Subject: Servo motor with matching drive for our machine axes

Hello,

We build routers and packaging machines. For their belt and screw axes we need a servo motor and the drive that runs it, supplied together. We expect to take 10,000 kits a year. This is for mid-priced machines, so cost matters, but a worn-out axis costs us more than the kit does.

The motor must give 1.2 kW: 4 N m at 3000 rpm, with 12 N m for acceleration, from three-phase 220 V. A belt may pull 500 N across the middle of the key while the axis pushes 180 N inward along the shaft. The bearings should last 20,000 hours at that load and full speed. Slow moves must be smooth, with cogging under 2 % of rated torque. We need at least 100,000 positions per turn, known at power-up. Stopping returns up to 30 W on average, which the kit must absorb itself.

The motor bolts to our standard face: 110 mm square flange, 95 mm pilot standing 5 mm proud, and four 9 mm holes on a 130 mm circle. The shaft is 19 mm, ends 55 mm from the flange and carries a 6 x 6 x 40 key. Some shafts run into gearbox oil, and the machine is hosed down, so the motor must meet IP65. It may reach 210 mm behind the flange and stand 180 mm high overall, connectors capped.

The drive hangs in a cabinet on two M4 screws, within 65 mm wide, 205 mm high and 180 mm deep without plugs. It must be finger-safe, and its settings must be readable and adjustable from the front. Our control cables end in a 44-pin high-density D-sub. The kit should weigh no more than 7.5 kg.

You build motors and drives, so dedicated tooling is fine at this volume. Final assembly is by hand, with ordinary tools.

Regards

---

**What the axis asks for**

At 3000 rpm, 4 N m is 4 × 314 = 1,256 W. Mains of 220 V rectify to 220 × √2 = 311 V. The hard cases are 12 N m for acceleration, the 500 N belt pull at full speed, and long running in a sealed motor that can shed heat only through its skin and flange.

**Choices that set the layout**

| Question | Taken | Alternative | Why it loses |
|---|---|---|---|
| Torque | Direct drive, 60 mm stack | 2:1 gear and a 30 mm stack | The gear fills the length saved, adds play, and the motor must run at 6000 rpm |
| Winding | 12 coils, one per tooth | Coils spanning a pole | At 38 mm radius a pole of eight spans 2π × 38/8 = 30 mm; these coils cross their neighbours, with longer ends and more copper |
| Motor body | Extruded tube | Die-cast tube | 1° of draft over 130 mm leaves 2.3 mm a side to bore away |
| Drive cooling | Fan on fins | Still air | At an assumed 5 % loss, 63 W over about 0.08 m² of fins at 6 W/m²K means a rise above 100 K |
| Drive structure | Heat sink is the chassis | Separate chassis and sink | More pieces and screws in hand assembly |

**Getting 4 N m from a 110 mm frame**

The stator is 100 mm outside, with a 60 mm bore and 60 mm length. Eight magnets reach a radius of 29 mm. The shear needed there is 4/(2π × 0.029² × 0.06) = 12.6 kPa, or 38 kPa at peak. A 0.3 mm glass band leaves a 0.7 mm air gap at the crowns. The magnets are crowned to 13 mm radius, so the gap opens toward their edges and cogging falls.

Each tooth carries 36 turns of 0.9 mm wire, with four coils in series per phase. We count on 0.8 N m/A: 5 A for rated torque and 15 A for peak. A 34 g coil holds 6.0 m of wire, or 0.16 Ω, so a phase has 0.65 Ω and the loss is 3 × 5² × 0.65 = 49 W cold, or about 68 W at 120 °C, plus iron loss. Current density is 5/0.636 = 7.9 A/mm², which is high for a closed motor. The stator is therefore shrunk directly into the ribbed housing. At 150 °C the housing bore grows by about 0.30 mm, so the stack, 0.15 mm oversize, slides in freely.

**Carrying the belt pull**

The bearing centres are 123 mm apart, and the belt acts 45 mm ahead of the front one. That bearing carries 500 × 168/123 = 683 N; the rear one carries 183 N. With 180 N of thrust, the front 6204 sees an equivalent load of about 740 N. At a catalogue capacity of 12.8 kN, this gives (12.8/0.74)³ million turns, about 29,000 h.

The front bearing sits in the flange, so most of the belt load goes straight into the machine. Shoulders and circlips hold both its rings. The rear 6203 floats against a 70 N wave washer, because the aluminium housing grows more than the steel shaft.

The shaft's circlip groove is 19 mm at its bottom. Bending there is 500 × 38 = 19 N m, or 28 MPa before the notch effect. Even fourfold, that is 112 MPa; C45 bears about 250 MPa in reversed bending. At 12 N m the key presses on its hub with 1,263 N over 2.5 × 34 mm, or 15 MPa.

**Keeping water and oil out**

A 20 x 40 x 7 lip seal faces the gearbox oil. Liquid sealant closes the housing spigots. Flat gaskets, 1 mm thick and squeezed to 0.8 mm, close the encoder cover, pedestal and receptacles. The pedestal lifts the power receptacle 24.5 mm, which leaves room for its solder cups and bending leads.

**A drive built on its heat sink**

The power module is bought, rated 20 A with 40 A peaks. Peak torque needs 15 × √2 = 21 A at the crest, below the 34 A trip. The module presses on a milled seat through 0.1 mm of paste. Seven fins stand at 8.5 mm pitch, six of them cut down beneath a 50 mm fan. At its free flow of 21 m³/h, 63 W warms the air by about 9 K. The fins slow that flow and braking adds 30 W, so the sink's temperature is still to be measured.

Two 470 µF, 400 V capacitors support the bus. Their live cans stand 3.7 mm from the sink's front wall and 4.1 mm from a board arm; the clearance needed is 3 mm. With the cans 1 mm nearer that arm, a slightly oversize one would use up the 0.1 mm to spare.

A flat 50 Ω, 40 W braking resistor lies in a pocket in the back. Five digits sit behind a fixed window, glued in, and the five keys below it stay open. A hinged window over both would sweep out to 183 mm deep and 210 mm high, past the 180 and 205 allowed. The fixed one lies 0.5 mm lower than the keys, so its edge doesn't stop a fingertip. Against stray presses, firmware still to be written must keep the keys locked until the outer two are held together for two seconds, and lock them again after a minute's rest. The 44-pin D-sub, encoder socket and ten-way power header open to the front.

**Pieces and how they are made**

At 10,000 kits, dies and moulds pay. Castings and mouldings get draft; machining is kept to seats, faces and holes.

| Pieces | Material | Process |
|---|---|---|
| Housing | Aluminium 6063-T6 | Extruded, sawn, bored, tapped |
| Front flange, rear shield | Aluminium A380 | Die-cast, turned, drilled; shield also tapped |
| Encoder cover, pedestal, heat sink | Aluminium A380 | Die-cast; cover and pedestal drilled, cover and sink milled and tapped |
| Stator and rotor laminations | M400-50A | Stamped at 0.5 mm |
| End insulators | PA6-GF30 V0 | Injection moulded |
| Slot liners, wedges | PET | Extruded, cut |
| Shaft | Steel C45 | Turned, milled, seal land hardened, ground |
| Balance rings | Aluminium 6061-T6 | Turned |
| Case, front | PC-ABS V0 | Moulded with slides |
| Window | PC | Injection moulded |
| Keypad | Silicone | Compression moulded |
| Shaft cap | LDPE | Injection moulded |
| Gaskets | NBR | Die-cut |
| Insulating sheet; rating label | PC; PET | Die-cut |
| Three boards | FR4 | Etched, assembled |

Bearings, magnets, seal, encoder, receptacles, fan, resistor and electronic components are bought.

**Wires that allow assembly and service**

Three phase leads and an earth wire rise through the housing into the pedestal. The earth lug sits on a bare boss of the rear shield; bare end faces and toothed washers carry earth onward. The encoder lead makes one loop round the encoder, so the cover can be drawn back and unplugged. In the drive, the fan and resistor leads run forward between the power board and the insulating sheet to upright plugs.

**Order of assembly**

Our motor shop does the first three steps, and final assembly the rest.

1. Wind the stator, push in the wedges and shrink it into the housing.
2. Build the rotor with its balance rings, and fit it to the flange with the front bearing and seal.
3. Guide the rotor into the stator, close the motor with the rear shield and press in the key.
4. Add the encoder, cover, pedestal and receptacles.
5. Fit the fan and resistor to the heat sink, then the power board, plugs and control board.
6. Slide the case on from the front and snap in the front panel with its display.

**Check against the brief**

- **Rated and peak torque:** to be tested. Winding temperature on the customer's flange is the main risk. Its heat balance must be worked out first; 21 mm of length is free for a longer stack, but at about 53 g/mm the 0.7 kg of spare mass allows only some 13 mm.
- **Cogging:** to be tested; the estimate is below 0.04 N m, against 0.08 allowed.
- **Position:** met. The 17-bit absolute encoder gives 131,072 steps, against 100,000.
- **Bearing life:** met by calculation, 29,000 h at the front against 20,000 h; grease life is to be tested.
- **Flange, shaft and key:** met: 110 mm square, pilot 95 x 5 mm, four 9 mm holes on 130 mm; shaft 19 x 55 mm, key 6 x 6 x 40.
- **Motor size:** met, 189 mm behind the flange and 162 mm high with caps (limits 210 and 180).
- **Drive size:** met, 57 x 185 x 162 mm including the D-sub's projection (limits 65 x 205 x 180).
- **Mass:** not shown yet; the estimate of 6.8 kg is under a tenth below 7.5 kg, so a kit must be weighed.
- **IP65:** to be tested, as is the seal in gearbox oil. The pedestal's gasket has only 1.3 mm of full contact on two sides, where housing grooves begin. The flat gaskets have no metal stop, so screw torque sets their squeeze. That torque must be fixed, and the housing's flat widened if the pedestal leaks.
- **Finger safety:** to be tested; the case vents are 2.6 mm wide. The unplugged power header opens 8.4 mm, with pins 3 mm inside; they must sit deeper if a test finger reaches them.
- **Braking:** the resistor is rated 40 W against 30 W; its temperature in the pocket is to be tested, and its pulse rating checked against the hardest stop.
- **Cabinet mounting:** met, with two open 5 mm slots for M4 screws.
- **Front settings and 44-pin connector:** both provided; the signals are to be tested.
- **Hand assembly with ordinary tools:** met in final assembly. The motor needs an oven for its shrink fit and a press for its bearings and key, so shrinking, pressing and the rotor's entry are done in our motor shop, where a guide keeps the magnets from pulling rotor and fingers against the stator. Final assembly receives the motor closed at both ends, and adds encoder, cover and receptacles with hand tools. The drive needs only hand tools and a stencil for the paste.
- **Cost:** not costed; piece and tooling prices must be worked out before release.

design.py (build123d, millimetres) builds the pieces and their assembly, and ends with product, the parts list, where each made piece names the folder of its shop programs. Its other words: bodies: what moves as one, the first standing still; joins: how the copies of a body hold; joints: a tree, each at 0 in the pose drawn; loose: taken away before the rest moves; cables: drawn only; order: each copy with the way it comes from, and how far; show: about six seconds of the product at work; stands: false if it is held, hung or bolted down; mounted: what a wall, door or bench holds; yearly: how many are made in a year; spec: the ratings, loads, sizes and flows of such a product; drives: what moves each axis; tools: tool points with their payload. Part 1 of 3:

FILE: design.py
"""110 mm AC servo motor, 1.2 kW, 4 N m at 3000 rpm, with its three-phase 220 V drive."""

import math

from build123d import *


# ================================================================ motor
# Its pieces lie along z, rearward from the mounting face, with y up.
FRAME = 110  # IEC 60072 flange: 110 square, pilot 95, four holes on 130
FLANGE_T = 12
FLANGE_CORNER = 9
PILOT_D, PILOT_H = 95, 5
BOLT_CIRCLE, BOLT_HOLE = 130, 9
TIE_CIRCLE, TIE_ANGLE = 114, 33  # the M5 screws that hold flange and shield on the housing
TIE_D, TIE_HOLE, TIE_THREAD = 5, 5.5, 15
SINK_D, SINK_DEPTH = 10.5, 6
RIM_ID, HUB_D, RECESS_Z = 87, 58, -1.5
WEB_Z, ROOM_D = 1.5, 95  # the flange's hollow back
FLANGE_RIBS, RIB_T, RIB_Z = 8, 3, 11
BOSS_OD, HUB_END = 55, 26  # the bearing's boss
CORING, CORING_WALL, CORING_DEPTH = ((4, 24), (-38, -4)), 1.8, 7.5  # two pockets behind each side of the flange, from and to along it
SPIGOT_H, SPIGOT_PLAY = 4, 0.04  # the spigots go in with liquid sealant; the turned end faces stay bare and dry, and carry the earth
CAST_DRAFT, CORE_DRAFT = 1.5, 3
LEAD_IN, EDGE_BREAK = 0.5, 0.4

SEAL_OD, SEAL_W, SEAL_Z, SEAL_LAND = 40, 7, -4, 37  # DIN 3760 AS 20 x 40 x 7, open toward the machine's oil
SEAL_PADS, SEAL_PAD = 6, (3.6, 2.4, 0.4)
FRONT_BEARING = (20, 47, 14, 28.6)  # 6204: bore, outside, width, inner ring
REAR_BEARING = (17, 40, 12, 24.4)  # 6203
FRONT_BEARING_Z, REAR_BEARING_Z = 6, 130
FRONT_BEARING_END = FRONT_BEARING_Z + FRONT_BEARING[2]
REAR_BEARING_END = REAR_BEARING_Z + REAR_BEARING[2]
BALL_SHARE = 0.28  # a ball's diameter over the difference of bore and outside
BEARING_FIT = 0.005  # k5 journals
FRONT_SEAT_D, REAR_SEAT_D = FRONT_BEARING[1] - 0.01, REAR_BEARING[1] + 0.01  # M6 holds the front ring, H6 lets the rear one float
BORE_CLIP_T, BORE_GROOVE_D, BORE_GROOVE_W = 1.75, 49.5, 1.85  # DIN 472 47 x 1.75
SHAFT_CLIP_T, SHAFT_GROOVE_D, SHAFT_GROOVE_W = 1.2, 19, 1.3  # DIN 471 20 x 1.2
WAVE_OD, WAVE_ID, WAVE_T, WAVE_H = 39.6, 33.2, 0.5, 1.9

HOUSING_END = 142
GROOVE_W, GROOVE_PITCH, GROOVE_FIRST, GROOVES = 3, 4.8, 11.2, 5
BLOCK_HALF = 35.5  # half the width of a side's block of ribs
LOBE_D, PORT_D, PORT_SLIT = 9.2, 4.2, 2
REAR_BORE = 98
LEAD_HOLE = 18

STATOR_D, STATOR_BORE, SHRINK_FIT = 100, 60, 0.15  # 0.06 of the fit is left with the housing at 100 C
STACK_Z, SHEET, SHEETS = 42, 0.5, 120
STACK = SHEET * SHEETS
STACK_END = STACK_Z + STACK
SLOTS, TOOTH_W, SLOT_IN, SLOT_OUT, SLOT_MOUTH, SLOT_CORNER = 12, 8, 31.6, 44.5, 3, 1
LINER_T, WEDGE_W = 0.5, 6.8
INSULATOR_T, INSULATOR_OD, INSULATOR_ID, INSULATOR_WALL, INSULATOR_H = 2, 95, 60.6, 1.8, 9
SADDLE_H = 1  # the rounded end of a tooth, over which the wire bends
COIL_IN, COIL_OUT, NEEDLE_LANE, COIL_END = 32.6, 42.8, 2.6, 5.5  # the winding needle runs between the two coils of a slot
COIL_EYE = STACK + 2 * (INSULATOR_T + SADDLE_H)
COIL_L = COIL_EYE + 2 * COIL_END
POLES, ROTOR_D, BAND_T = 8, 50, 0.3
MAGNET_T, MAGNET_W, MAGNET_CROWN = 4, 18, 13  # the crown opens the air gap toward a magnet's edges, which keeps cogging under 1 % of the rated torque
CROWN_CENTRE = ROTOR_D / 2 + MAGNET_T - MAGNET_CROWN
SPACER_RIB_W, SPACER_RIB_H = 1, 0.8
STACKING_HOLE, STACKING_CIRCLE = 4, 38
CORE_KEY_W, CORE_KEY_H, CORE_KEY_PLAY, CORE_FIT = 5, 1.5, 0.1, 0.04  # the press fit centres the core, its tongue lines the sheets up
BALANCE_D, BALANCE_T, BALANCE_FIT = 54, 6, 0.05  # a ring at each end of the core, drilled to balance the rotor in two planes

SHAFT_D, SHAFT_OUT = 19, 55
SHOULDER_Z = -PILOT_H - 1.5  # a hub that is pushed home stays clear of the flange
KEY_W, KEY_L, KEY_OVER, KEY_Z = 6, 40, 21.5, -32  # DIN 6885 A 6 x 6 x 40
KEY_ANGLE = -48
KEYWAY_W = KEY_W - 0.03  # P9
END_THREAD, END_THREAD_L = 6, 16
NECK_D, COLLAR_D, COLLAR_W, CORE_SEAT_D, REAR_NECK_D = 25, 30, 6, 24, 21
CORE_SEAT_Z, CORE_SEAT_END = STACK_Z - BALANCE_T, STACK_END + BALANCE_T + 1
TAIL_D, STUB_D, STUB_Z, STUB_END = 12, 9, 150, 163
STUB_THREAD, STUB_THREAD_L = 4, 12
CAP_WALL, CAP_L, CAP_PLAY, CAP_DRAFT = 0.9, 49.5, 0.3, 0.5
CAP_GRIP, CAP_RIB_R, CAP_RIB_L = 0.36, 1, 40  # three ribs grip the shaft

SHIELD_T = 6
SHIELD_END = HOUSING_END + SHIELD_T
SHIELD_WEB, SHIELD_ROOM_D, SHIELD_HUB_D, SHIELD_HUB_Z, SHIELD_HOLE = 3.5, 92, 48, 128, 16
SHIELD_RIBS = 6
COVER_PILOT_D, COVER_PILOT_H, COVER_PILOT_WALL = 82, 3, 3
EARTH_R, EARTH_Z, EARTH_BOSS, EARTH_THREAD, LUG_T = 36, 137, 9, 7.6, 0.8  # the boss is spot-faced and left bare
ENCODER_D, ENCODER_END, ENCODER_HUB, ENCODER_FLOOR = 48, 175, 14, 3
ENCODER_Z = SHIELD_END + COVER_PILOT_H
ENCODER_CIRCLE, ENCODER_BOSS, SPRING_T = 58, 7, 0.5
GASKET_T, GASKET_GAP = 1, 0.8  # free and squeezed
MOTOR_L = 189
COVER_Z = SHIELD_END + GASKET_GAP
COVER_D, COVER_WALL, COVER_EDGE = 89, 3, 5
COVER_SCREW, EAR_D, EAR_T = (47.5, -25.5), 9, 4
PAD_T, PAD_NECK_W, PAD_ROOM_W, PAD_ROOF, PAD_THREAD = 5.2, 26.4, 22, 6, 7  # the pad's screws come out beside its neck, clear of the sealed room

POWER_Z, SIGNAL_Z = 121, 169  # the two receptacles along the motor
PEDESTAL_W, PEDESTAL_H, PEDESTAL_CORNER = 40, 24.5, 2.5
PEDESTAL_WALL, PEDESTAL_COLUMN, PEDESTAL_THREAD = 2.5, 7, 5.9
SOCKET_W, SOCKET_T, SOCKET_PITCH = 38, 3, 31  # shell size 28 flanged receptacle
SOCKET_D, SOCKET_H = 31, 20.5
SOCKET_TAIL_D, SOCKET_TAIL, SOCKET_CUP, SOCKET_HOLE = 24, 7, 4, 25
SIGNAL_TAIL_D, PAD_HOLE = 20, 21
DUST_CAP_D, DUST_CAP_H, DUST_CAP_TOP = 35, 15.5, 2
DUST_CAP_BORE = 30.3  # stretched over the shell
TETHER_W, TETHER_T, TETHER_REACH = 4.5, 1.2, 30
LABEL_W, LABEL_L, LABEL_T, LABEL_Z = 32, 50, 0.2, 55

# ================================================================ drive
# x from its left wall, y from its face, z from its foot.
DRIVE_W, DRIVE_D, DRIVE_H = 57, 158, 185
DRIVE_AT = (-114, -14, 0)
CASE_CORNER, SEAM_Y, SIDE_END = 2, 3, 80.8
CASE_WALL, MOULD_DRAFT, CASE_PLAY = 2.5, 0.55, 0.2  # the wall where it is thickest
VENT_W, VENT_L = 2.6, 10
VENT_Y, VENT_PITCH_Y, VENT_COLUMNS = 21, 7.5, 6
VENT_Z, VENT_PITCH_Z, VENT_ROWS = 157, 16, 9
ROOF_VENTS_X, ROOF_VENT_Y, ROOF_VENT_COLUMNS = (14, 33, 46), 28.5, 7
LATCH_Z = (35, 150)
LATCH_W, LATCH_END, LATCH_SLIT, LATCH_SLIT_L = 12, 86.5, 1.6, 4
CATCH_W, CATCH_L, CATCH_H, CATCH_Y = 5, 2.2, 0.8, 81.8
REAR_CATCH_Y = 154.6
HOOKS_X, HOOK_W, HOOK_T, HOOK_Y, HOOK_L, HOOK_BARB = (31, 42), 6, 1.5, 18, 3, 0.8

PANEL_T, FRONT_EDGE = 2, 1.8
ROOT_R = PANEL_T / 2  # where a wall stands on the panel's back
BAY_X, BAY_W, BAY_Z, BAY_TOP = 3.4, 47.5, 155.6, 182.6  # the edges of the recess for digits and keys
BAY_DEPTH, BAY_SILL = 4.5, 1.3
BAY_BACK = BAY_DEPTH + PANEL_T
RIM_Y, RIM_TOP = 2, 179  # left of the keys the rim is cut down, to let a fingertip in
WINDOW_Z, WINDOW_T, WINDOW_PLAY, WINDOW_RELIEF = 168.3, 1.2, 0.25, 0.3  # over the digits alone, and lower than the keys
LIP_T, LIP_L = 1.4, 10  # the front is in the case before the display's pins meet their socket
NOTCH_X, NOTCH_L, NOTCH_H, NOTCH_DEPTH, NOTCH_Z, NOTCH_PITCH, NOTCHES = 51.5, 5, 1, 0.8, 156.3, 4.8, 5
DIGITS_X, DIGITS_Z, DIGITS_W, DIGITS_H = 24, 175, 37.5, 10
KEYS, KEY_PITCH, KEY_D, KEYS_Z, KEYPAD_W, KEYPAD_H, KEYPAD_T = 5, 7.5, 4, 165.6, 38, 6.4, 1  # a fingertip clears the sill
SWITCH_H, KEY_GAP, KEY_FACE = 1.6, 0.25, 2.8
DISPLAY_Y = 10.6  # face of the display board
DISPLAY_SCREWS, DISPLAY_BOSS = ((9, 159.7), (38, 159.7)), 4.6
DSUB_X, DSUB_Z = 16.3, 127.5
JACK_PITCH, DSUB_L, DSUB_W, DSUB_SHELL, DSUB_FLANGE = 47.04, 38.4, 7.9, 6.2, (12.5, 53)  # IEC 60807-3 shell size B
DSUB_ROOM, JACK_HOLE = 1.2, 3.2  # room round the shell, for that of the plug
CN2_X, CN2_Z, CN2_W, CN2_H, CN2_L = 14.7, 89.5, 12.4, 7, 14  # IEEE 1394 six-pin socket
CN2_CUT, CN2_EARS, CN2_LIP, CN2_SEAM = (16, 9.7), (21, 5.2), 0.5, (1.6, 2.2)
TERMINAL_Z, TERMINAL_PITCH, TERMINALS, TERMINAL_W = 41.5, 7.5, 10, 10.2
TERMINAL_L = TERMINALS * TERMINAL_PITCH + 0.6
TERMINAL_DEPTH, TERMINAL_PIN_Y = 15, 12.5
TERMINAL_LATCH, TERMINAL_KEY, TERMINAL_KEYS_Z = (1.7, 31), (1.6, 4.2), (14.8, 68.2)
LAMP_X, LAMP_Z, LAMP_W, LAMP_H = 4.6, 49.7, 1.4, 3.8

BOARD_T = 1.6
POWER_FACE = 8.6  # x of the power board's parts side
SPACER_L, MODULE_H, PASTE_T = 14, 12, 0.1
CONTROL_FACE = POWER_FACE + SPACER_L
SEAT_X = POWER_FACE + MODULE_H + PASTE_T
POWER_OUTLINE = ((3.5, 3), (152.5, 3), (152.5, 182), (22, 182), (22, 82), (3.5, 82))  # (y, z)
CONTROL_OUTLINE = ((3, 83.5), (53, 83.5), (53, 173.5), (23, 173.5), (23, 153.2), (3, 153.2))
DISPLAY_OUTLINE = ((2.8, 156.8), (45.2, 156.8), (45.2, 180.6), (2.8, 180.6))  # (x, z)
BOARD_SCREWS = ((24, 7), (90, 7), (146, 7), (38, 178), (90, 178), (146, 178))
BOARD_HOLE = 3.6  # wide, since the module's screws place the board
SPACERS = ((27, 88), (48.5, 88), (27, 149), (48.5, 169))
MODULE_AT, MODULE_SIZE, MODULE_PITCH, MODULE_EAR_T, MODULE_ACCESS = (117, 58), (48, 33.8), 53, 1, 9  # EasyPIM 1B
MODULE_PINS = {"L1": (-16, 12.8), "G5": (-6.4, 12.8), "W": (-3.2, 12.8), "G3": (3.2, 12.8), "V": (6.4, 12.8), "G1": (12.8, 12.8), "U": (16, 12.8), "L2": (-9.6, 6.2), "T1": (-3.2, 3.2), "T2": (0, 3.2),
               "L3": (-9.6, 0), "P": (-9.6, -6.4), "P1": (-6.4, -6.4), "B": (-16, -12.8), "NB": (-9.6, -12.8), "GB": (-6.4, -12.8), "N": (-3.2, -12.8), "G6": (0, -12.8), "EW": (3.2, -12.8),
               "G4": (6.4, -12.8), "EV": (9.6, -12.8), "G2": (12.8, -12.8), "EU": (16, -12.8)}  # the EasyPIM 1B pin plan
MODULE_BOSS, MODULE_THREAD, FAN_THREAD, SEAT_L, SEAT_W = 8, 8.2, 9.6, 63, 35  # in the heat sink
MODULE_HOLE, TERMINAL_HOLE, CAPACITOR_HOLE, CAPACITOR_PITCH = 1.3, 1.7, 2, 10
CAPACITORS, CAPACITOR_D, CAPACITOR_H = ((61.5, 30), (61.5, 62)), 30, 40  # the live cans keep 3 mm from the heat sink, and 5 mm stay free over their vents
RELAY_AT, RELAY_SIZE = (39, 30), (10.3, 20.3, 15.8)
SUPPLY_AT, SUPPLY_SIZE = (66.5, 130), (25.4, 45.7, 21.5)
SUPPLY_HOLE, SUPPLY_PINS = 1.5, ((-1.5, -19.25), (9.25, -19.25), (9.25, 19.25), (1.25, 19.25))
STACKER_AT, STACKER_ROWS, PIN_PITCH, PIN_W, PIN_SOCKET_H = (47.5, 141.3), 11, 2.54, 0.64, 8.5
DISPLAY_PLUG_Z, DISPLAY_PINS = 165.4, 6
FAN_PLUG_AT, BRAKE_PLUG_AT = (67, 166), (67, 90)  # both stand free in front of the heat sink, and plug in from the right
FAN_SOCKET, FAN_PLUG_H = (4.5, 5.9, 6), 8  # JST PH
BRAKE_SOCKET, BRAKE_PLUG_H, BRAKE_PLUG_PINS, BRAKE_PLUG_HOLE = (5.4, 9.6, 12.8), 22.8, (2.55, -2.95), 1.4  # Molex Mini-Fit Jr.
PLUG_WALL, PLUG_PLAY, PLUG_BARB = 0.6, 0.05, 0.4
CONVERTER_AT, CONVERTER_ROOM = (85, 134.7), (12, 22, 1.5)  # the gate supply, and its recess in the heat sink
FILM_T = 0.25

BASE_X, BASE_T = 21, 4  # the heat sink's base wall
SINK_Z = CASE_WALL + CASE_PLAY
WALL_Y, WALL_T = 81, 4
FIN_Y, FIN_PITCH, FINS, FIN_T, FIN_DRAFT = 92, 8.5, 7, 2, 1.3
TALL_FINS, TALL_FIN_Z, LOW_FIN_Z, FIN_CORNER = 4, 181, 175, 3
EJECTOR_D, EJECTORS = 3.5, {170: (0, 2, 4, 6), 151: (1, 3, 5), 132: (0, 4, 6)}  # height: fins
BACK_T = 3.5
MOUNT_X, MOUNT_W, MOUNT_DEPTH = 47, 5, 7.5
ARM_W, ARM_T, BOSS_D, BOSS_THREAD = 7.6, 6, 6.5, 8
FAN_Y, FAN_Z, FAN_X, FAN_ROOM = 121.5, 98, 37, 55
FAN_S, FAN_T, FAN_PITCH, FAN_BORE, FAN_HUB, FAN_BLADES, FAN_STRUT = 50, 15, 40, 47.2, 25, 7, 2.2
FAN_BOSS, FAN_LEAD_AT, FAN_LEAD_HOLE = 7.5, (149.2, 166), 8.5  # the hole passes the fan's plug
GROMMET_D, GROMMET_BORE, GROMMET_HEAD, GROMMET_HEAD_T = 8.8, 3, 9.6, 0.8
GUARD_WIRE, GUARD_RINGS = 1.6, (4.5, 10.7, 16.9, 23.1)
POCKET_Y, POCKET_H = 150.2, 111  # the box in the back that takes the braking resistor
RESISTOR_X, RESISTOR_W, RESISTOR_L, RESISTOR_T, RESISTOR_PITCH, RESISTOR_EAR = 39.5, 26, 86, 5, 97, 1
RESISTOR_Y = POCKET_Y + FIN_T
RESISTOR_LEAD_Y, RESISTOR_LEAD_Z, RESISTOR_LEAD_D = 155, BRAKE_PLUG_AT[1], 1.6
RESISTOR_WAY, BUSH_GRIP = (13, 6.5), 0.2  # the way passes the resistor's plug and no finger
STUD_AT, STUD_Z, STUD_T, STUD_SEAT = (45, 88.5), 4.2, 6.5, 12  # (x, y) of the earth screw, which a driver reaches from below; its seat, its web and its spot face
REAR_INSET = CASE_WALL - math.tan(math.radians(MOULD_DRAFT)) * (DRIVE_D - BACK_T - SIDE_END) + CASE_PLAY  # what enters the case's rear mouth


# ================================================================ helpers
def level(z):
    return Plane.XY.offset(z)


def polar(radius, angle):
    return radius * math.cos(math.radians(angle)), radius * math.sin(math.radians(angle))


def lean(height, angle):
    return height * math.tan(math.radians(angle))


def section(points):
    """A half section of (radius, z) points, to revolve about z."""
    with BuildSketch(Plane.XZ) as half:
        with BuildLine():
            Polyline(*points, close=True)
        make_face()
    return half.sketch


def span(a0, a1, b0, b1, radius=0.0):
    with BuildSketch() as area:
        with Locations(((a0 + a1) / 2, (b0 + b1) / 2)):
            RectangleRounded(a1 - a0, b1 - b0, radius) if radius else Rectangle(a1 - a0, b1 - b0)
    return area.sketch


def square(pitch):
    return [(a * pitch / 2, b * pitch / 2) for a, b in ((1, 1), (-1, 1), (-1, -1), (1, -1))]


TIES = [polar(TIE_CIRCLE / 2, TIE_ANGLE + 90 * k) for k in range(4)]
BOLTS = [polar(BOLT_CIRCLE / 2, 45 + 90 * k) for k in range(4)]
COVER_SCREWS = [polar(math.hypot(*COVER_SCREW), math.degrees(math.atan2(COVER_SCREW[1], COVER_SCREW[0])) + 90 * k) for k in range(4)]
ENCODER_SCREWS = [polar(ENCODER_CIRCLE / 2, 30 + 120 * k) for k in range(3)]
UP = (Align.CENTER, Align.CENTER, Align.MIN)
DOWN = (Align.CENTER, Align.CENTER, Align.MAX)


# ================================================================ motor: what stands still
def flange_pockets():
    with BuildSketch() as pockets:
        with PolarLocations(0, 4):
            for start, end in CORING:
                add(span(FRAME / 4, FRAME / 2 - CORING_WALL, start, end))
        Circle(STATOR_D / 2 + 0.6, mode=Mode.SUBTRACT)
        fillet(pockets.vertices(), 1.1)
    return pockets.sketch


def make_front_flange():
    pilot, spigot, bearing, c = PILOT_D / 2, (STATOR_D - SPIGOT_PLAY) / 2, FRONT_SEAT_D / 2, LEAD_IN
    spigot_end, seal_floor = FLANGE_T + SPIGOT_H, SEAL_Z + SEAL_W
    with BuildPart() as flange:
        with BuildSketch():
            RectangleRounded(FRAME, FRAME, FLANGE_CORNER)
        extrude(amount=FLANGE_T, taper=CAST_DRAFT)
        rims = flange.edges().group_by(Axis.Z)
        chamfer(rims[0] + rims[-1], EDGE_BREAK)
        # pilot in front, spigot behind
        revolve(section([(0, -PILOT_H), (pilot - c, -PILOT_H), (pilot, c - PILOT_H), (pilot, 1), (spigot, 1), (spigot, spigot_end - c), (spigot - c, spigot_end), (0, spigot_end)]), Axis.Z)
        # the recess between rim and hub
        slope = lean(PILOT_H + RECESS_Z, 10)
        revolve(section([(HUB_D / 2, -PILOT_H), (RIM_ID / 2, -PILOT_H), (RIM_ID / 2 - slope, RECESS_Z), (HUB_D / 2 + slope, RECESS_Z)]), Axis.Z, mode=Mode.SUBTRACT)
        fillet(flange.edges().filter_by_position(Axis.Z, RECESS_Z, RECESS_Z), 1)
        # the hollow back with its bearing hub and ribs
        revolve(section([(0, WEB_Z), (ROOM_D / 2 - lean(spigot_end - WEB_Z, CORE_DRAFT), WEB_Z), (ROOM_D / 2, spigot_end), (0, spigot_end)]), Axis.Z, mode=Mode.SUBTRACT)
        revolve(section([(0, WEB_Z), (BOSS_OD / 2, WEB_Z), (BOSS_OD / 2 - lean(HUB_END - WEB_Z, CAST_DRAFT), HUB_END), (0, HUB_END)]), Axis.Z)
        fillet(flange.edges().filter_by_position(Axis.Z, WEB_Z, WEB_Z), 1)
        with BuildSketch(level(WEB_Z)):
            with PolarLocations((BOSS_OD + ROOM_D) / 4, FLANGE_RIBS, 180 / FLANGE_RIBS):
                Rectangle((ROOM_D - BOSS_OD) / 2 + 3, RIB_T)
        extrude(amount=RIB_Z - WEB_Z, taper=CORE_DRAFT)
        extrude(level(FLANGE_T) * flange_pockets(), -CORING_DEPTH, taper=4, mode=Mode.SUBTRACT)
        # seal seat, bearing seat and circlip groove
        groove = FRONT_BEARING_END + BORE_GROOVE_W
        revolve(section([(0, -PILOT_H), (SEAL_OD / 2 + 1, -PILOT_H), (SEAL_OD / 2, 1 - PILOT_H), (SEAL_OD / 2, seal_floor), (SEAL_LAND / 2, seal_floor), (SEAL_LAND / 2, FRONT_BEARING_Z),
                         (bearing, FRONT_BEARING_Z), (bearing, FRONT_BEARING_END), (BORE_GROOVE_D / 2, FRONT_BEARING_END), (BORE_GROOVE_D / 2, groove), (bearing, groove),
                         (bearing, HUB_END - c), (bearing + c, HUB_END), (0, HUB_END)]), Axis.Z, mode=Mode.SUBTRACT)
        with Locations(*BOLTS):
            Cylinder(BOLT_HOLE / 2, FLANGE_T, align=UP, mode=Mode.SUBTRACT)
        with Locations(*TIES):
            Cylinder(TIE_HOLE / 2, FLANGE_T, align=UP, mode=Mode.SUBTRACT)
            Cylinder(SINK_D / 2, SINK_DEPTH, align=UP, mode=Mode.SUBTRACT)
        for places, d in ((BOLTS, BOLT_HOLE), (TIES, SINK_D)):
            with Locations(*places):
                Cone(d / 2 + EDGE_BREAK, d / 2, EDGE_BREAK, align=UP, mode=Mode.SUBTRACT)
    return flange.part


def housing_profile():
    """The extrusion's outside: a tube with four blocks of ribs, each with an open screw port on one flank. The top keeps a wider flat for the pedestal."""
    half, last_rib = FRAME / 2, GROOVE_FIRST + (GROOVES - 1) * GROOVE_PITCH - GROOVE_W / 2
    with BuildSketch() as profile:
        for side in range(4):
            with Locations(Rot(0, 0, 90 * side)):
                with Locations((half, -BLOCK_HALF)):
                    Rectangle(half, BLOCK_HALF + last_rib, align=(Align.MAX, Align.MIN))
        for side in range(4):
            grooves = [way * (GROOVE_FIRST + k * GROOVE_PITCH) for way, count in ((1, GROOVES - 1), (-1, GROOVES)) for k in range(2 if side == 1 else 0, count)]
            with Locations(Rot(0, 0, 90 * side)):
                with Locations(*[(half, t) for t in grooves]):
                    Rectangle(2 * (half - BLOCK_HALF - 2), GROOVE_W, mode=Mode.SUBTRACT)
        fillet([v for v in profile.vertices() if max(abs(v.X), abs(v.Y)) > half - 0.01], 0.5)
        Circle(half - 0.1)
        with Locations(*TIES):
            Circle(LOBE_D / 2)
        for side in range(4):
            with Locations(Rot(0, 0, 90 * side)):
                with Locations(TIES[0]):
                    Circle(PORT_D / 2, mode=Mode.SUBTRACT)
                    Rectangle(PORT_SLIT, LOBE_D, align=(Align.CENTER, Align.MIN), mode=Mode.SUBTRACT)
    return profile.sketch


def make_housing():
    front, rear, c = STATOR_D / 2, REAR_BORE / 2, LEAD_IN
    with BuildPart() as housing:
        extrude(level(FLANGE_T) * housing_profile(), HOUSING_END - FLANGE_T)
        # stator seat with its shoulder, and the shield's seat behind it
        revolve(section([(0, FLANGE_T), (front + c, FLANGE_T), (front, FLANGE_T + c), (front, STACK_END), (rear, STACK_END), (rear, HOUSING_END - c), (rear + c, HOUSING_END), (0, HOUSING_END)]), Axis.Z, mode=Mode.SUBTRACT)
        with Locations(*[(x, y, z) for x, y in TIES for z in (FLANGE_T, HOUSING_END - TIE_THREAD)]):
            Cylinder(TIE_D / 2, TIE_THREAD, align=UP, mode=Mode.SUBTRACT)
        with Locations(Plane((0, FRAME / 2, POWER_Z), (1, 0, 0), (0, 1, 0))):
            Cylinder(LEAD_HOLE / 2, 12, align=DOWN, mode=Mode.SUBTRACT)
            with Locations(*square(SOCKET_PITCH)):
                Cylinder(1.5, PEDESTAL_THREAD, align=DOWN, mode=Mode.SUBTRACT)
    return housing.part


def slot_corners(inset=0.0):
    """One slot about the x axis, between parallel teeth."""
    pitch = 180 / SLOTS
    half = lambda x: lean(x, pitch) - (TOOTH_W / 2 + inset) / math.cos(math.radians(pitch))
    near, far = SLOT_IN + inset, SLOT_OUT - inset
    return [(near, -half(near)), (far, -half(far)), (far, half(far)), (near, half(near))]


def slot(inset=0.0):
    with BuildSketch() as one:
        Polygon(*slot_corners(inset), align=None)
        fillet(one.vertices(), SLOT_CORNER - inset)
    return one.sketch


def toothed_ring(outside, bore):
    shape = slot()
    with BuildSketch() as ring:
        Circle(outside / 2)
        Circle(bore / 2, mode=Mode.SUBTRACT)
        with PolarLocations(0, SLOTS, 180 / SLOTS):
            add(shape, mode=Mode.SUBTRACT)
        with PolarLocations(SLOT_IN - 1, SLOTS, 180 / SLOTS):
            Rectangle(4, SLOT_MOUTH, mode=Mode.SUBTRACT)
    return ring.sketch


def make_stator_lamination():
    with BuildPart() as lamination:
        extrude(toothed_ring(STATOR_D + SHRINK_FIT, STATOR_BORE), SHEET)
    return lamination.part


def make_slot_liner():
    outside, inside = slot(), slot(LINER_T)
    with BuildPart() as liner:
        with BuildSketch():
            add(outside)
            add(inside, mode=Mode.SUBTRACT)
            with Locations((SLOT_IN, 0)):
                Rectangle(2, SLOT_MOUTH, mode=Mode.SUBTRACT)
        extrude(amount=STACK + 2 * INSULATOR_T)
    return liner.part


def make_slot_wedge():  # its head shuts the slot's mouth behind the liner's lips, its blade parts the two phases
    lips = SLOT_IN + LINER_T
    with BuildPart() as wedge:
        with BuildSketch():
            add(span(lips, lips + LINER_T, -WEDGE_W / 2, WEDGE_W / 2))
            add(span(lips, SLOT_OUT - LINER_T - 0.1, -LINER_T / 2, LINER_T / 2))
        extrude(amount=COIL_L)
    return wedge.part


def make_end_insulator():
    outer, draft = INSULATOR_OD / 2, lean(INSULATOR_H - INSULATOR_T, 1)
    with BuildPart() as saddle:
        extrude(level(INSULATOR_T) * span(COIL_IN - 0.5, COIL_OUT, -TOOTH_W / 2, TOOTH_W / 2), SADDLE_H)
        fillet(saddle.edges().group_by(Axis.Z)[-1].filter_by(Axis.X), 0.9 * SADDLE_H)
    with BuildPart() as insulator:
        extrude(toothed_ring(INSULATOR_OD, INSULATOR_ID), INSULATOR_T)
        # a wall behind the coils and a post in front of each
        revolve(section([(outer - INSULATOR_WALL, INSULATOR_T), (outer, INSULATOR_T), (outer - draft, INSULATOR_H), (outer - INSULATOR_WALL + draft, INSULATOR_H)]), Axis.Z)
        with BuildSketch(level(INSULATOR_T)):
            with PolarLocations(COIL_IN - 0.2 - INSULATOR_WALL / 2, SLOTS):
                Rectangle(INSULATOR_WALL, TOOTH_W - 0.6)
        extrude(amount=INSULATOR_H - INSULATOR_T, taper=1)
        with PolarLocations(0, SLOTS):
            add(saddle.part)
    return insulator.part


def make_coil():  # 36 turns of 0.9 mm wire round one tooth, which fill 64 % of their room beside the needle's lane
    with BuildPart() as coil:
        for x in (COIL_IN, COIL_OUT):
            half = lean(x, 180 / SLOTS) - NEEDLE_LANE / 2 / math.cos(math.pi / SLOTS)
            with BuildSketch(Plane.YZ.offset(x)):
                RectangleRounded(2 * half, COIL_L, COIL_END)
        loft()
        with BuildSketch(Plane.YZ):
            RectangleRounded(TOOTH_W + 2 * LINER_T, COIL_EYE, SADDLE_H)
        extrude(amount=STATOR_D / 2, mode=Mode.SUBTRACT)
    return coil.part


def shield_outline():
    with BuildSketch() as outline:
        Circle(FRAME / 2)
        RectangleRounded(FRAME, 2 * BLOCK_HALF, 2)
        RectangleRounded(2 * BLOCK_HALF, FRAME, 2)
    return outline.sketch


def make_rear_shield():
    spigot, bearing, c = (REAR_BORE - SPIGOT_PLAY) / 2, REAR_SEAT_D / 2, LEAD_IN
    spigot_end, web, floor = HOUSING_END - SPIGOT_H, SHIELD_END - SHIELD_WEB, REAR_BEARING_END + WAVE_H
    pilot, outline = COVER_PILOT_D / 2, shield_outline()
    with BuildPart() as shield:
        extrude(level(HOUSING_END) * outline, SHIELD_T, taper=2)
        # spigot, hollow, bearing hub and ribs
        revolve(section([(0, spigot_end), (spigot - c, spigot_end), (spigot, spigot_end + c), (spigot, HOUSING_END), (0, HOUSING_END)]), Axis.Z)
        revolve(section([(0, spigot_end), (SHIELD_ROOM_D / 2, spigot_end), (SHIELD_ROOM_D / 2 - lean(web - spigot_end, 4), web), (0, web)]), Axis.Z, mode=Mode.SUBTRACT)
        revolve(section([(0, SHIELD_HUB_Z), (SHIELD_HUB_D / 2, SHIELD_HUB_Z), (SHIELD_HUB_D / 2 + lean(web - SHIELD_HUB_Z, CORE_DRAFT), web), (0, web)]), Axis.Z)
        fillet(shield.edges().filter_by_position(Axis.Z, web, web), 1.5)
        with BuildSketch(level(web)):
            with PolarLocations((SHIELD_HUB_D + SHIELD_ROOM_D) / 4, SHIELD_RIBS):
                Rectangle((SHIELD_ROOM_D - SHIELD_HUB_D) / 2 + 2, RIB_T)
        extrude(amount=spigot_end + 1 - web, taper=4)
        with BuildSketch(level(web)):
            with Locations((0, EARTH_R)):
                Circle(EARTH_BOSS / 2 + 0.5)
        extrude(amount=EARTH_Z - web, taper=4)
        # the cover's pilot and the encoder's three posts
        revolve(section([(pilot - COVER_PILOT_WALL, SHIELD_END), (pilot, SHIELD_END), (pilot, ENCODER_Z - c), (pilot - c, ENCODER_Z), (pilot - COVER_PILOT_WALL + c, ENCODER_Z)]), Axis.Z)
        with BuildSketch(level(SHIELD_END)):
            with Locations(*ENCODER_SCREWS):
                Circle(ENCODER_BOSS / 2)
        extrude(amount=COVER_PILOT_H, taper=6)
        revolve(section([(0, SHIELD_HUB_Z), (bearing + c, SHIELD_HUB_Z), (bearing, SHIELD_HUB_Z + c), (bearing, floor), (SHIELD_HOLE / 2, floor), (SHIELD_HOLE / 2, SHIELD_END), (0, SHIELD_END)]), Axis.Z, mode=Mode.SUBTRACT)
        with Locations(level(HOUSING_END)):
            with Locations(*TIES):
                Cylinder(TIE_HOLE / 2, SHIELD_T, align=UP, mode=Mode.SUBTRACT)
            with Locations(*COVER_SCREWS):
                Cylinder(2, SHIELD_T, align=UP, mode=Mode.SUBTRACT)
            with Locations(*ENCODER_SCREWS):
                Cylinder(1.5, SHIELD_T + COVER_PILOT_H, align=UP, mode=Mode.SUBTRACT)
        with Locations((0, EARTH_R, EARTH_Z)):
            Cylinder(2, EARTH_THREAD, align=UP, mode=Mode.SUBTRACT)
    return shield.part


def cover_outline(diameter, pad_w, pad_top, corner):
    """A circle with the receptacle's pad on top."""
    with BuildSketch() as outline:
        Circle(diameter / 2)
        Rectangle(pad_w, pad_top, align=(Align.CENTER, Align.MIN))
        fillet([v for v in outline.vertices() if diameter / 4 < v.Y < pad_top - 1], corner)
    return outline.sketch


def cover_ears():
    with BuildSketch() as ears:
        with PolarLocations(math.hypot(*COVER_SCREW) - 4, 4, math.degrees(math.atan2(COVER_SCREW[1], COVER_SCREW[0]))):
            SlotCenterToCenter(8, EAR_D)
    return ears.sketch


def cover_pad(width=PEDESTAL_W):
    """The pad for the encoder's receptacle, or its neck, seen from above."""
    flare = lean(MOTOR_L - COVER_Z, 1)
    with BuildSketch() as pad:
        Polygon((-width / 2 - flare, COVER_Z), (width / 2 + flare, COVER_Z), (width / 2, MOTOR_L), (-width / 2, MOTOR_L), align=None)
    return pad.sketch


def cover_outside():
    neck, ears, flare = cover_pad(PAD_NECK_W), cover_ears(), lean(MOTOR_L - COVER_Z, 1)
    ends = [level(z) * span(-PEDESTAL_W / 2 - grow, PEDESTAL_W / 2 + grow, FRAME / 2 - PAD_T - grow, FRAME / 2) for z, grow in ((COVER_Z, flare), (MOTOR_L, 0))]
    with BuildPart() as outside:
        revolve(section([(0, COVER_Z), (COVER_D / 2, COVER_Z), (COVER_D / 2 - lean(MOTOR_L - COVER_Z, CAST_DRAFT), MOTOR_L), (0, MOTOR_L)]), Axis.Z)
        fillet(outside.edges().group_by(Axis.Z)[-1], COVER_EDGE)
        extrude(Plane.XZ.offset(-FRAME / 2) * neck, FRAME / 4)
        loft(ends, ruled=True)  # the pad, level with the housing
        extrude(level(COVER_Z) * ears, EAR_T, taper=CORE_DRAFT)
    return outside.part


def cover_room():
    depth, bore, roof = MOTOR_L - COVER_Z - COVER_WALL, COVER_PILOT_D / 2 + 0.2, FRAME / 2 - PAD_ROOF + 1
    with BuildPart() as room:
        revolve(section([(0, COVER_Z), (bore, COVER_Z), (bore - lean(depth - 2, CAST_DRAFT), COVER_Z + depth - 2), (bore - 3, COVER_Z + depth), (0, COVER_Z + depth)]), Axis.Z)
        with BuildSketch(level(COVER_Z)):
            with Locations((0, roof)):
                RectangleRounded(PAD_ROOM_W, roof / 2, 3, align=(Align.CENTER, Align.MAX))
        extrude(amount=depth, taper=CAST_DRAFT)
    return room.part


def make_encoder_cover():
    outside, room = cover_outside(), cover_room()
    with BuildPart() as cover:
        add(outside)
        add(room, mode=Mode.SUBTRACT)
        with Locations(*[(x, y, COVER_Z) for x, y in COVER_SCREWS]):
            Cylinder(2.25, EAR_T, align=UP, mode=Mode.SUBTRACT)
        with Locations(Plane((0, FRAME / 2, SIGNAL_Z), (1, 0, 0), (0, 1, 0))):
            Cylinder(PAD_HOLE / 2, PAD_ROOF + 2, align=DOWN, mode=Mode.SUBTRACT)
            with Locations(*square(SOCKET_PITCH)):
                Cylinder(1.5, PAD_THREAD, align=DOWN, mode=Mode.SUBTRACT)
    return cover.part


def cover_gasket_outline():
    outside, ears = cover_outline(COVER_D + 1, PAD_NECK_W + 2, FRAME / 2 - 0.5, 2), cover_ears()
    inside = cover_outline(COVER_PILOT_D + 0.6, PAD_ROOM_W, FRAME / 2 - PAD_ROOF + 1, 2)
    with BuildSketch() as outline:
        add(outside)
        add(ears)
        with Locations(*COVER_SCREWS):
            Circle(5.3)
            Circle(2.2, mode=Mode.SUBTRACT)
        add(inside, mode=Mode.SUBTRACT)
    return outline.sketch


def make_cover_gasket():
    with BuildPart() as gasket:
        extrude(cover_gasket_outline(), GASKET_T)
    return gasket.part


def make_pedestal():
    inside = PEDESTAL_W - 2 * PEDESTAL_WALL
    with BuildPart() as pedestal:
        with BuildSketch():
            RectangleRounded(PEDESTAL_W + 0.6, PEDESTAL_W + 0.6, PEDESTAL_CORNER)
        extrude(amount=PEDESTAL_H, taper=1)
        fillet(pedestal.edges().group_by(Axis.Z)[-1], 0.8)
        arm = SOCKET_PITCH - PEDESTAL_COLUMN
        for w, h in ((inside, arm), (arm, inside)):  # a cross-shaped room between four screw columns
            with BuildSketch():
                RectangleRounded(w, h, 2)
            extrude(amount=PEDESTAL_H - 3, taper=2, mode=Mode.SUBTRACT)
        with Locations((0, 0, PEDESTAL_H - 3)):
            Cone(SOCKET_HOLE / 2, SOCKET_HOLE / 2 + lean(3, 6), 3, align=UP, mode=Mode.SUBTRACT)
        with Locations(*square(SOCKET_PITCH)):
            Cylinder(1.7, PEDESTAL_H, align=UP, mode=Mode.SUBTRACT)
    return pedestal.part


def make_socket_gasket():  # under the pedestal and under each receptacle
    with BuildPart() as gasket:
        with BuildSketch():
            RectangleRounded(PEDESTAL_W + 0.4, PEDESTAL_W + 0.4, 4)
            Circle(SOCKET_HOLE / 2, mode=Mode.SUBTRACT)
            with Locations(*square(SOCKET_PITCH)):
                Circle(1.6, mode=Mode.SUBTRACT)
        extrude(amount=GASKET_T)
    return gasket.part


def make_rating_label():
    with BuildPart() as label:
        with BuildSketch():
            RectangleRounded(LABEL_W, LABEL_L, 2)
        extrude(amount=LABEL_T)
    return label.part


def receptacle(contacts, pin, tail):
    """Flanged circular receptacle: pins in a keyed shell above, solder cups below."""
    top = SOCKET_T + SOCKET_H
    with BuildPart() as socket:
        with BuildSketch():
            RectangleRounded(SOCKET_W, SOCKET_W, 3)
            with Locations(*square(SOCKET_PITCH)):
                Circle(1.7, mode=Mode.SUBTRACT)
        extrude(amount=SOCKET_T)
        revolve(section([(0, -SOCKET_TAIL), (tail / 2, -SOCKET_TAIL), (tail / 2, 1), (SOCKET_D / 2, 1), (SOCKET_D / 2, top - 1), (SOCKET_D / 2 - 1, top),
                         (SOCKET_TAIL_D / 2, top), (SOCKET_TAIL_D / 2, SOCKET_T + 4), (0, SOCKET_T + 4)]), Axis.Z)
        with Locations((0, SOCKET_TAIL_D / 2, SOCKET_T + 4)):
            Box(2.5, 2.5, SOCKET_H - 6, align=UP)
        with Locations(*[(x, y, -SOCKET_TAIL - SOCKET_CUP) for x, y in contacts]):
            Cylinder(pin / 2, SOCKET_TAIL + SOCKET_CUP + top - 5, align=UP)
    return socket.part


POWER_PINS = [(0, 5), (-5, 0), (0, -5), (5, 0)]  # earth, U, V, W
SIGNAL_PINS = [(0, 0), *[polar(7, 60 * k) for k in range(6)]]


def make_power_receptacle():
    return receptacle(POWER_PINS, 2.5, SOCKET_TAIL_D)


def make_encoder_receptacle():
    return receptacle(SIGNAL_PINS, 1.5, SIGNAL_TAIL_D)


def make_dust_cap():
    """Its origin lies on the receptacle's flange; the tether's eye goes under the screw at +x."""
    top, eye = SOCKET_H + DUST_CAP_TOP, SOCKET_PITCH / math.sqrt(2)
    with BuildPart() as cap:
        with BuildSketch(Plane.XZ):  # the tether, from the eye round to the lid
            with BuildLine():
                lid = DUST_CAP_D / 2 - 1
                outside = Bezier((eye + 3, 0), (TETHER_REACH + 2.5, 0), (TETHER_REACH + 5, top - 0.3), (lid, top - 0.3))
                inside = Bezier((eye + 3, TETHER_T), (TETHER_REACH + 0.9, TETHER_T), (TETHER_REACH + 3.4, top - 0.3 - TETHER_T), (lid, top - 0.3 - TETHER_T))
                Line(outside @ 0, inside @ 0)
                Line(outside @ 1, inside @ 1)
            make_face()
        extrude(amount=TETHER_W / 2, both=True)
        with BuildSketch():
            with Locations((eye, 0)):
                Circle(3.9)
                Circle(1.6, mode=Mode.SUBTRACT)
        extrude(amount=TETHER_T)
        outer = DUST_CAP_D / 2
        revolve(section([(DUST_CAP_BORE / 2, top - DUST_CAP_H), (outer - 0.4, top - DUST_CAP_H), (outer, top - DUST_CAP_H + 0.4), (outer, top - 0.8), (outer - 0.8, top), (0, top), (0, SOCKET_H), (DUST_CAP_BORE / 2, SOCKET_H)]), Axis.Z)
        with BuildSketch(level(top - 1.5)):  # pull tab
            with Locations((0.5 - outer, 0)):
                Circle(4.5)
        extrude(amount=1.3)
    return cap.part


def make_shaft_seal():
    r, h, w = FRONT_BEARING[0] / 2, (SEAL_OD - FRONT_BEARING[0]) / 2, SEAL_W
    case = [(0.95, 0), (1, 0.1), (1, 0.9), (0.95, 1), (0.82, 1), (0.8, 0.95), (0.8, 0.28)]
    lips = [(0.3, 0.28), (0.25, 0.42), (0.4, 0.58), (0.4, 0.88), (0.3, 0.95), (0.23, 0.95), (0, 0.72), (0.18, 0.3), (0, 0.12), (0, 0.05), (0.38, 0.1), (0.45, 0)]
    with BuildPart() as seal:
        revolve(section([(r + a * h, b * w) for a, b in case] + [(r + a * w, b * w) for a, b in lips]), Axis.Z)
        with Locations((0, 0, case[-1][1] * w)):  # pads on the floor of its groove
            with PolarLocations(r + 0.55 * h, SEAL_PADS, 90):
                Box(*SEAL_PAD, align=UP)
    return seal.part


def inner_ring(bore, outside, width, ring):
    with BuildPart() as part:
        revolve(section([(bore / 2 + 0.6, 0), (ring / 2, 0), (ring / 2, width), (bore / 2 + 0.6, width), (bore / 2, width - 0.6), (bore / 2, 0.6)]), Axis.Z)
        with Locations((0, 0, width / 2)):  # raceway
            Torus((bore + outside) / 4, (outside - bore) * BALL_SHARE / 2 + 0.01, mode=Mode.SUBTRACT)
    return part.part


def outer_ring(bore, outside, width, ring):
    """With its balls and the two seals, which lie a little below the faces."""
    r, seal, land = outside / 2, ring / 2 + 0.3, outside / 2 - 3.5
    with BuildPart() as part:
        revolve(section([(seal, 0.3), (land, 0.3), (land, 0), (r - 0.6, 0), (r, 0.6), (r, width - 0.6), (r - 0.6, width), (land, width), (land, width - 0.3), (seal, width - 0.3)]), Axis.Z)
        with Locations((0, 0, width / 2)):
            Torus((bore + outside) / 4, (outside - bore) * BALL_SHARE / 2)
    return part.part


def make_front_bearing_inner():
    return inner_ring(*FRONT_BEARING)


def make_front_bearing_outer():
    return outer_ring(*FRONT_BEARING)


def make_rear_bearing_inner():
    return inner_ring(*REAR_BEARING)


def make_rear_bearing_outer():
    return outer_ring(*REAR_BEARING)


def make_bore_circlip():
    outer, back, lug, gap, hole = BORE_GROOVE_D / 2, 4.4, 6.4, 7.3, 2.5
    with BuildPart() as ring:
        with BuildSketch():
            Circle(outer)
            with Locations((0, -0.2 * back)):
                Circle(outer - 0.8 * back, mode=Mode.SUBTRACT)
            with Locations((0, lug / 2 - outer)):
                Rectangle(gap + 4 * hole, lug)
            Circle(outer, mode=Mode.INTERSECT)
            Rectangle(gap, 2 * outer, align=(Align.CENTER, Align.MAX), mode=Mode.SUBTRACT)
            with Locations(*[(side * (gap / 2 + hole), lug - outer - hole) for side in (-1, 1)]):
                Circle(hole / 2, mode=Mode.SUBTRACT)
        extrude(amount=BORE_CLIP_T)
    return ring.part


def make_shaft_circlip():
    inner, back, lug, gap, hole = SHAFT_GROOVE_D / 2, 2.6, 4, 3.6, 2
    with BuildPart() as ring:
        with BuildSketch():
            with Locations((0, 0.2 * back)):
                Circle(inner + 0.8 * back)
            Rectangle(gap + 2 * lug, inner + lug, align=(Align.CENTER, Align.MAX))
            Circle(inner + lug, mode=Mode.INTERSECT)
            Circle(inner, mode=Mode.SUBTRACT)
            Rectangle(gap, 2 * (inner + lug), align=(Align.CENTER, Align.MAX), mode=Mode.SUBTRACT)
            with Locations(*[polar(inner + lug / 2, angle) for angle in (-71, -109)]):
                Circle(hole / 2, mode=Mode.SUBTRACT)
        extrude(amount=SHAFT_CLIP_T)
    return ring.part


def make_wave_washer():
    rise = (WAVE_H - WAVE_T) / 2
    rim = lambda d: Edge.make_spline([(*polar(d / 2, a), rise + rise * math.cos(math.radians(3 * a))) for a in range(0, 360, 10)], periodic=True)
    with BuildPart() as washer:
        extrude(Face.make_surface_from_curves(rim(WAVE_ID), rim(WAVE_OD)), amount=WAVE_T, dir=(0, 0, 1))
    return washer.part


def make_encoder_body():  # with its spring plate and socket
    with BuildPart() as body:
        with BuildSketch(level(ENCODER_Z)):
            Circle(ENCODER_D / 2 - 2)
            with PolarLocations(ENCODER_CIRCLE / 2 - 4, 3, 30):
                SlotCenterToCenter(8, ENCODER_BOSS)
            with Locations(*ENCODER_SCREWS):
                Circle(1.7, mode=Mode.SUBTRACT)
        extrude(amount=SPRING_T)
        revolve(section([(0, ENCODER_Z), (15, ENCODER_Z), (15, ENCODER_Z + 2), (ENCODER_D / 2, ENCODER_Z + 2), (ENCODER_D / 2, ENCODER_END - 1), (ENCODER_D / 2 - 1, ENCODER_END), (0, ENCODER_END)]), Axis.Z)
        with Locations((0, ENCODER_D / 2, SIGNAL_Z)):
            Box(12, 6, 5)
        with Locations((0, 0, ENCODER_Z)):
            Cylinder(ENCODER_HUB / 2 + 0.2, ENCODER_END - ENCODER_Z, align=UP, mode=Mode.SUBTRACT)
    return body.part


def make_encoder_hub():
    r, floor = ENCODER_HUB / 2, STUB_END + ENCODER_FLOOR
    with BuildPart() as hub:
        revolve(section([(STUB_D / 2 + LEAD_IN, STUB_Z + 1), (r, STUB_Z + 1), (r, ENCODER_END - 2), (4, ENCODER_END - 2), (4, floor), (2.25, floor), (2.25, STUB_END), (STUB_D / 2, STUB_END), (STUB_D / 2, STUB_Z + 1 + LEAD_IN)]), Axis.Z)
    return hub.part


def make_earth_lug():
    with BuildPart() as lug:
        with BuildSketch():
            Circle(4)
            Rectangle(7, 3.6, align=(Align.MIN, Align.CENTER))
            Circle(2.15, mode=Mode.SUBTRACT)
        extrude(amount=LUG_T)
        with BuildSketch(Plane.YZ.offset(5.5)):
            with Locations((0, 1.7)):
                Circle(1.7)
                Circle(1, mode=Mode.SUBTRACT)
        extrude(amount=5)
    return lug.part


# ================================================================ motor: what turns
def shaft_steps():
    """(diameter, the z at which it ends), from the output end."""
    return [(SHAFT_D, SHOULDER_Z), (FRONT_BEARING[0] + BEARING_FIT, FRONT_BEARING_END), (NECK_D, CORE_SEAT_Z - COLLAR_W), (COLLAR_D, CORE_SEAT_Z), (CORE_SEAT_D, CORE_SEAT_END),
            (REAR_NECK_D, REAR_BEARING_Z), (REAR_BEARING[0] + BEARING_FIT, REAR_BEARING_END + 1), (TAIL_D, STUB_Z), (STUB_D - 0.01, STUB_END)]


def shaft_outline():
    """(radius, z) along the shaft, with a lead-in on every outer corner."""
    steps, points, start = shaft_steps(), [], -SHAFT_OUT
    for k, (d, end) in enumerate(steps):
        before = steps[k - 1][0] if k else 0
        after = steps[k + 1][0] if k + 1 < len(steps) else 0
        points += [(d / 2 - LEAD_IN, start), (d / 2, start + LEAD_IN)] if d > before else [(d / 2, start)]
        points += [(d / 2, end - LEAD_IN), (d / 2 - LEAD_IN, end)] if d > after else [(d / 2, end)]
        start = end
    return [p for p, q in zip(points, points[1:] + [(0, 0)]) if math.dist(p, q) > 0.01]

def make_shaft():
    with BuildPart() as shaft:
        revolve(section([(0, -SHAFT_OUT), *shaft_outline(), (0, STUB_END)]), Axis.Z)
        with BuildSketch(level(FRONT_BEARING_Z)):  # circlip groove
            Circle(NECK_D / 2)
            Circle(SHAFT_GROOVE_D / 2, mode=Mode.SUBTRACT)
        extrude(amount=-SHAFT_GROOVE_W, mode=Mode.SUBTRACT)
        with BuildSketch(Plane((0, KEY_OVER - SHAFT_D / 2 - KEY_W, KEY_Z), (0, 0, 1), (0, 1, 0))):
            SlotOverall(KEY_L, KEYWAY_W)
        extrude(amount=KEY_W, mode=Mode.SUBTRACT)
        start, end = STACK_Z - CORE_KEY_W / 2, CORE_SEAT_END + CORE_KEY_W / 2
        with BuildSketch(Plane((0, CORE_SEAT_D / 2 - CORE_KEY_H, (start + end) / 2), (0, 0, 1), (0, 1, 0))):  # keyway for the laminations' tongue
            SlotOverall(end - start, CORE_KEY_W)
        extrude(amount=COLLAR_D / 2, mode=Mode.SUBTRACT)
        with Locations((0, 0, -SHAFT_OUT)):
            Cylinder(END_THREAD / 2, END_THREAD_L, align=UP, mode=Mode.SUBTRACT)
        with Locations((0, 0, STUB_END)):
            Cylinder(STUB_THREAD / 2, STUB_THREAD_L, align=DOWN, mode=Mode.SUBTRACT)
    return shaft.part


def make_key():
    with BuildPart() as key:
        with BuildSketch():
            SlotOverall(KEY_L, KEY_W)
        extrude(amount=KEY_W)
    return key.part


def rotor_bore():
    with BuildSketch() as bore:
        Circle((CORE_SEAT_D - CORE_FIT) / 2)
        with Locations((0, CORE_SEAT_D / 2 - CORE_KEY_H + CORE_KEY_PLAY)):
            Rectangle(CORE_KEY_W - CORE_KEY_PLAY, 3, align=(Align.CENTER, Align.MIN), mode=Mode.SUBTRACT)
    return bore.sketch


def make_rotor_lamination():
    bore = rotor_bore()
    with BuildPart() as lamination:
        with BuildSketch():
            Circle(ROTOR_D / 2)
            with PolarLocations(ROTOR_D / 2, POLES, 180 / POLES):
                RectangleRounded(2 * SPACER_RIB_H, SPACER_RIB_W, 0.3)
            add(bore, mode=Mode.SUBTRACT)
            with PolarLocations(STACKING_CIRCLE / 2, 4, 45):
                Circle(STACKING_HOLE / 2, mode=Mode.SUBTRACT)
        extrude(amount=SHEET)
    return lamination.part


def make_magnet():
    with BuildPart() as magnet:
        with BuildSketch():
            with Locations((CROWN_CENTRE, 0)):
                Circle(MAGNET_CROWN)
            Rectangle(2 * ROTOR_D, MAGNET_W, mode=Mode.INTERSECT)
            Circle(ROTOR_D / 2, mode=Mode.SUBTRACT)
        extrude(amount=STACK)
    return magnet.part


def make_magnet_band():  # runs straight from crown to crown
    with BuildPart() as band:
        for radius, mode in ((MAGNET_CROWN + BAND_T, Mode.ADD), (MAGNET_CROWN, Mode.SUBTRACT)):
            with BuildSketch():
                RegularPolygon(CROWN_CENTRE, POLES)
                offset(amount=radius)
            extrude(amount=STACK, mode=mode)
    return band.part


def make_balance_ring():
    with BuildPart() as ring:
        with BuildSketch():
            Circle(BALANCE_D / 2)
            Circle((CORE_SEAT_D - BALANCE_FIT) / 2, mode=Mode.SUBTRACT)
        extrude(amount=BALANCE_T)
        chamfer(ring.edges().filter_by(GeomType.CIRCLE), LEAD_IN)
    return ring.part


def cap_body(wall, start):
    """The shaft and its key, grown by wall and flaring to the cap's mouth at z = CAP_L."""
    with BuildPart() as body:
        for z in (start, CAP_L):
            grow = wall + lean(z, CAP_DRAFT)
            with BuildSketch(level(z)):
                Circle((SHAFT_D + CAP_PLAY) / 2 + grow)
        loft()
        for z in (start, CAP_L):
            grow = wall + lean(z, CAP_DRAFT)
            with BuildSketch(level(z)):
                RectangleRounded(KEY_W + CAP_PLAY + 2 * grow, KEY_OVER - SHAFT_D / 2 + 0.6 + grow, 0.1 + wall / 2, align=(Align.CENTER, Align.MIN))
        loft()
    return body.part


def cap_room():
    bore = cap_body(0, 0)
    with BuildPart() as room:
        add(bore)
        with PolarLocations((SHAFT_D - CAP_GRIP) / 2 + CAP_RIB_R, 3, 30):
            Cone(CAP_RIB_R, 0.6, CAP_RIB_L, align=UP, mode=Mode.SUBTRACT)
    return room.part


def make_shaft_cap():
    outside, inside = cap_body(CAP_WALL, -CAP_WALL), cap_room()
    with BuildPart() as cap:
        add(outside)
        add(inside, mode=Mode.SUBTRACT)
    return cap.part


# ================================================================ drive: heat sink and covers
def side(x):
    """A plane of (y, z) that looks to the right."""
    return Plane.YZ.offset(x)


def face(y):
    """A plane of (x, z) that looks to the front."""
    return Plane.XZ.offset(-y)


def block(x0, x1, y0, y1, z0, z1):
    return Solid.make_box(x1 - x0, y1 - y0, z1 - z0, Plane((x0, y0, z0)))


def drafted(plane, a0, a1, b0, b1, height, draft, radius=0.0):
    """A wall or pocket on a plane, a0..a1 by b0..b1 at its tip, that widens to its root."""
    grow = lean(abs(height), draft)
    with BuildPart() as wall:
        loft([plane * span(a0 - grow, a1 + grow, b0 - grow, b1 + grow, radius and radius + grow), plane.offset(height) * span(a0, a1, b0, b1, radius)], ruled=True)
    return wall.part


FIN_ROOT = BASE_X + BASE_T
FAN_SCREWS = [(FAN_Y + a, FAN_Z + b) for a, b in square(FAN_PITCH)]
MODULE_SCREWS = [(MODULE_AT[0] + way * MODULE_PITCH / 2, MODULE_AT[1]) for way in (-1, 1)]
RESISTOR_SCREWS = [(RESISTOR_X, (DRIVE_H + way * RESISTOR_PITCH) / 2) for way in (-1, 1)]
TERMINAL_PINS = [TERMINAL_Z + TERMINAL_PITCH * ((TERMINALS - 1) / 2 - k) for k in range(TERMINALS)]
KEY_XS = [DIGITS_X + KEY_PITCH * (k - (KEYS - 1) / 2) for k in range(KEYS)]
JACKS = [DSUB_Z + way * JACK_PITCH / 2 for way in (-1, 1)]


def fin(number):
    y, top = FIN_Y + number * FIN_PITCH, TALL_FIN_Z if number < TALL_FINS else LOW_FIN_Z
    height, plate = DRIVE_W - FIN_ROOT, drafted(side(FIN_ROOT), y - FIN_T / 2, y + FIN_T / 2, DRIVE_H - top + 0.3, top - 0.3, DRIVE_W - FIN_ROOT, FIN_DRAFT)
    pads = [z for high, fins in EJECTORS.items() if number in fins for z in (high, 2 * FAN_Z - high)]
    with BuildPart() as one:
        add(plate)
        fillet(one.edges().group_by(Axis.X)[-1].filter_by(lambda edge: edge.length < 2 * FIN_T), FIN_CORNER)
        with Locations(*[side(FIN_ROOT) * Pos(y, z) for z in pads]):
            Cone(EJECTOR_D / 2 + lean(height, FIN_DRAFT), EJECTOR_D / 2, height, align=UP)
    return one.part


def module_seat(x):
    y, z = MODULE_AT
    return drafted(side(BASE_X), y - SEAT_L / 2, y + SEAT_L / 2, z - SEAT_W / 2, z + SEAT_W / 2, x - BASE_X, 10, 2)


def converter_room():
    (y, z), (w, l, deep) = CONVERTER_AT, CONVERTER_ROOM
    return drafted(side(BASE_X), y - w / 2 - 3, y + w / 2, z - l / 2, z + l / 2, deep, 10, 1)


def front_wall():
    edge = SINK_Z + lean(DRIVE_W - BASE_X, FIN_DRAFT)
    return drafted(side(BASE_X), WALL_Y, WALL_Y + WALL_T, edge, DRIVE_H - edge, DRIVE_W - BASE_X, FIN_DRAFT)


def earth_web():  # between the front wall and the first fin
    return drafted(side(FIN_ROOT), WALL_Y + WALL_T - 1, FIN_Y, STUD_Z - 0.3, STUD_Z + STUD_T, STUD_AT[0] + STUD_SEAT / 2 + 1 - FIN_ROOT, FIN_DRAFT)
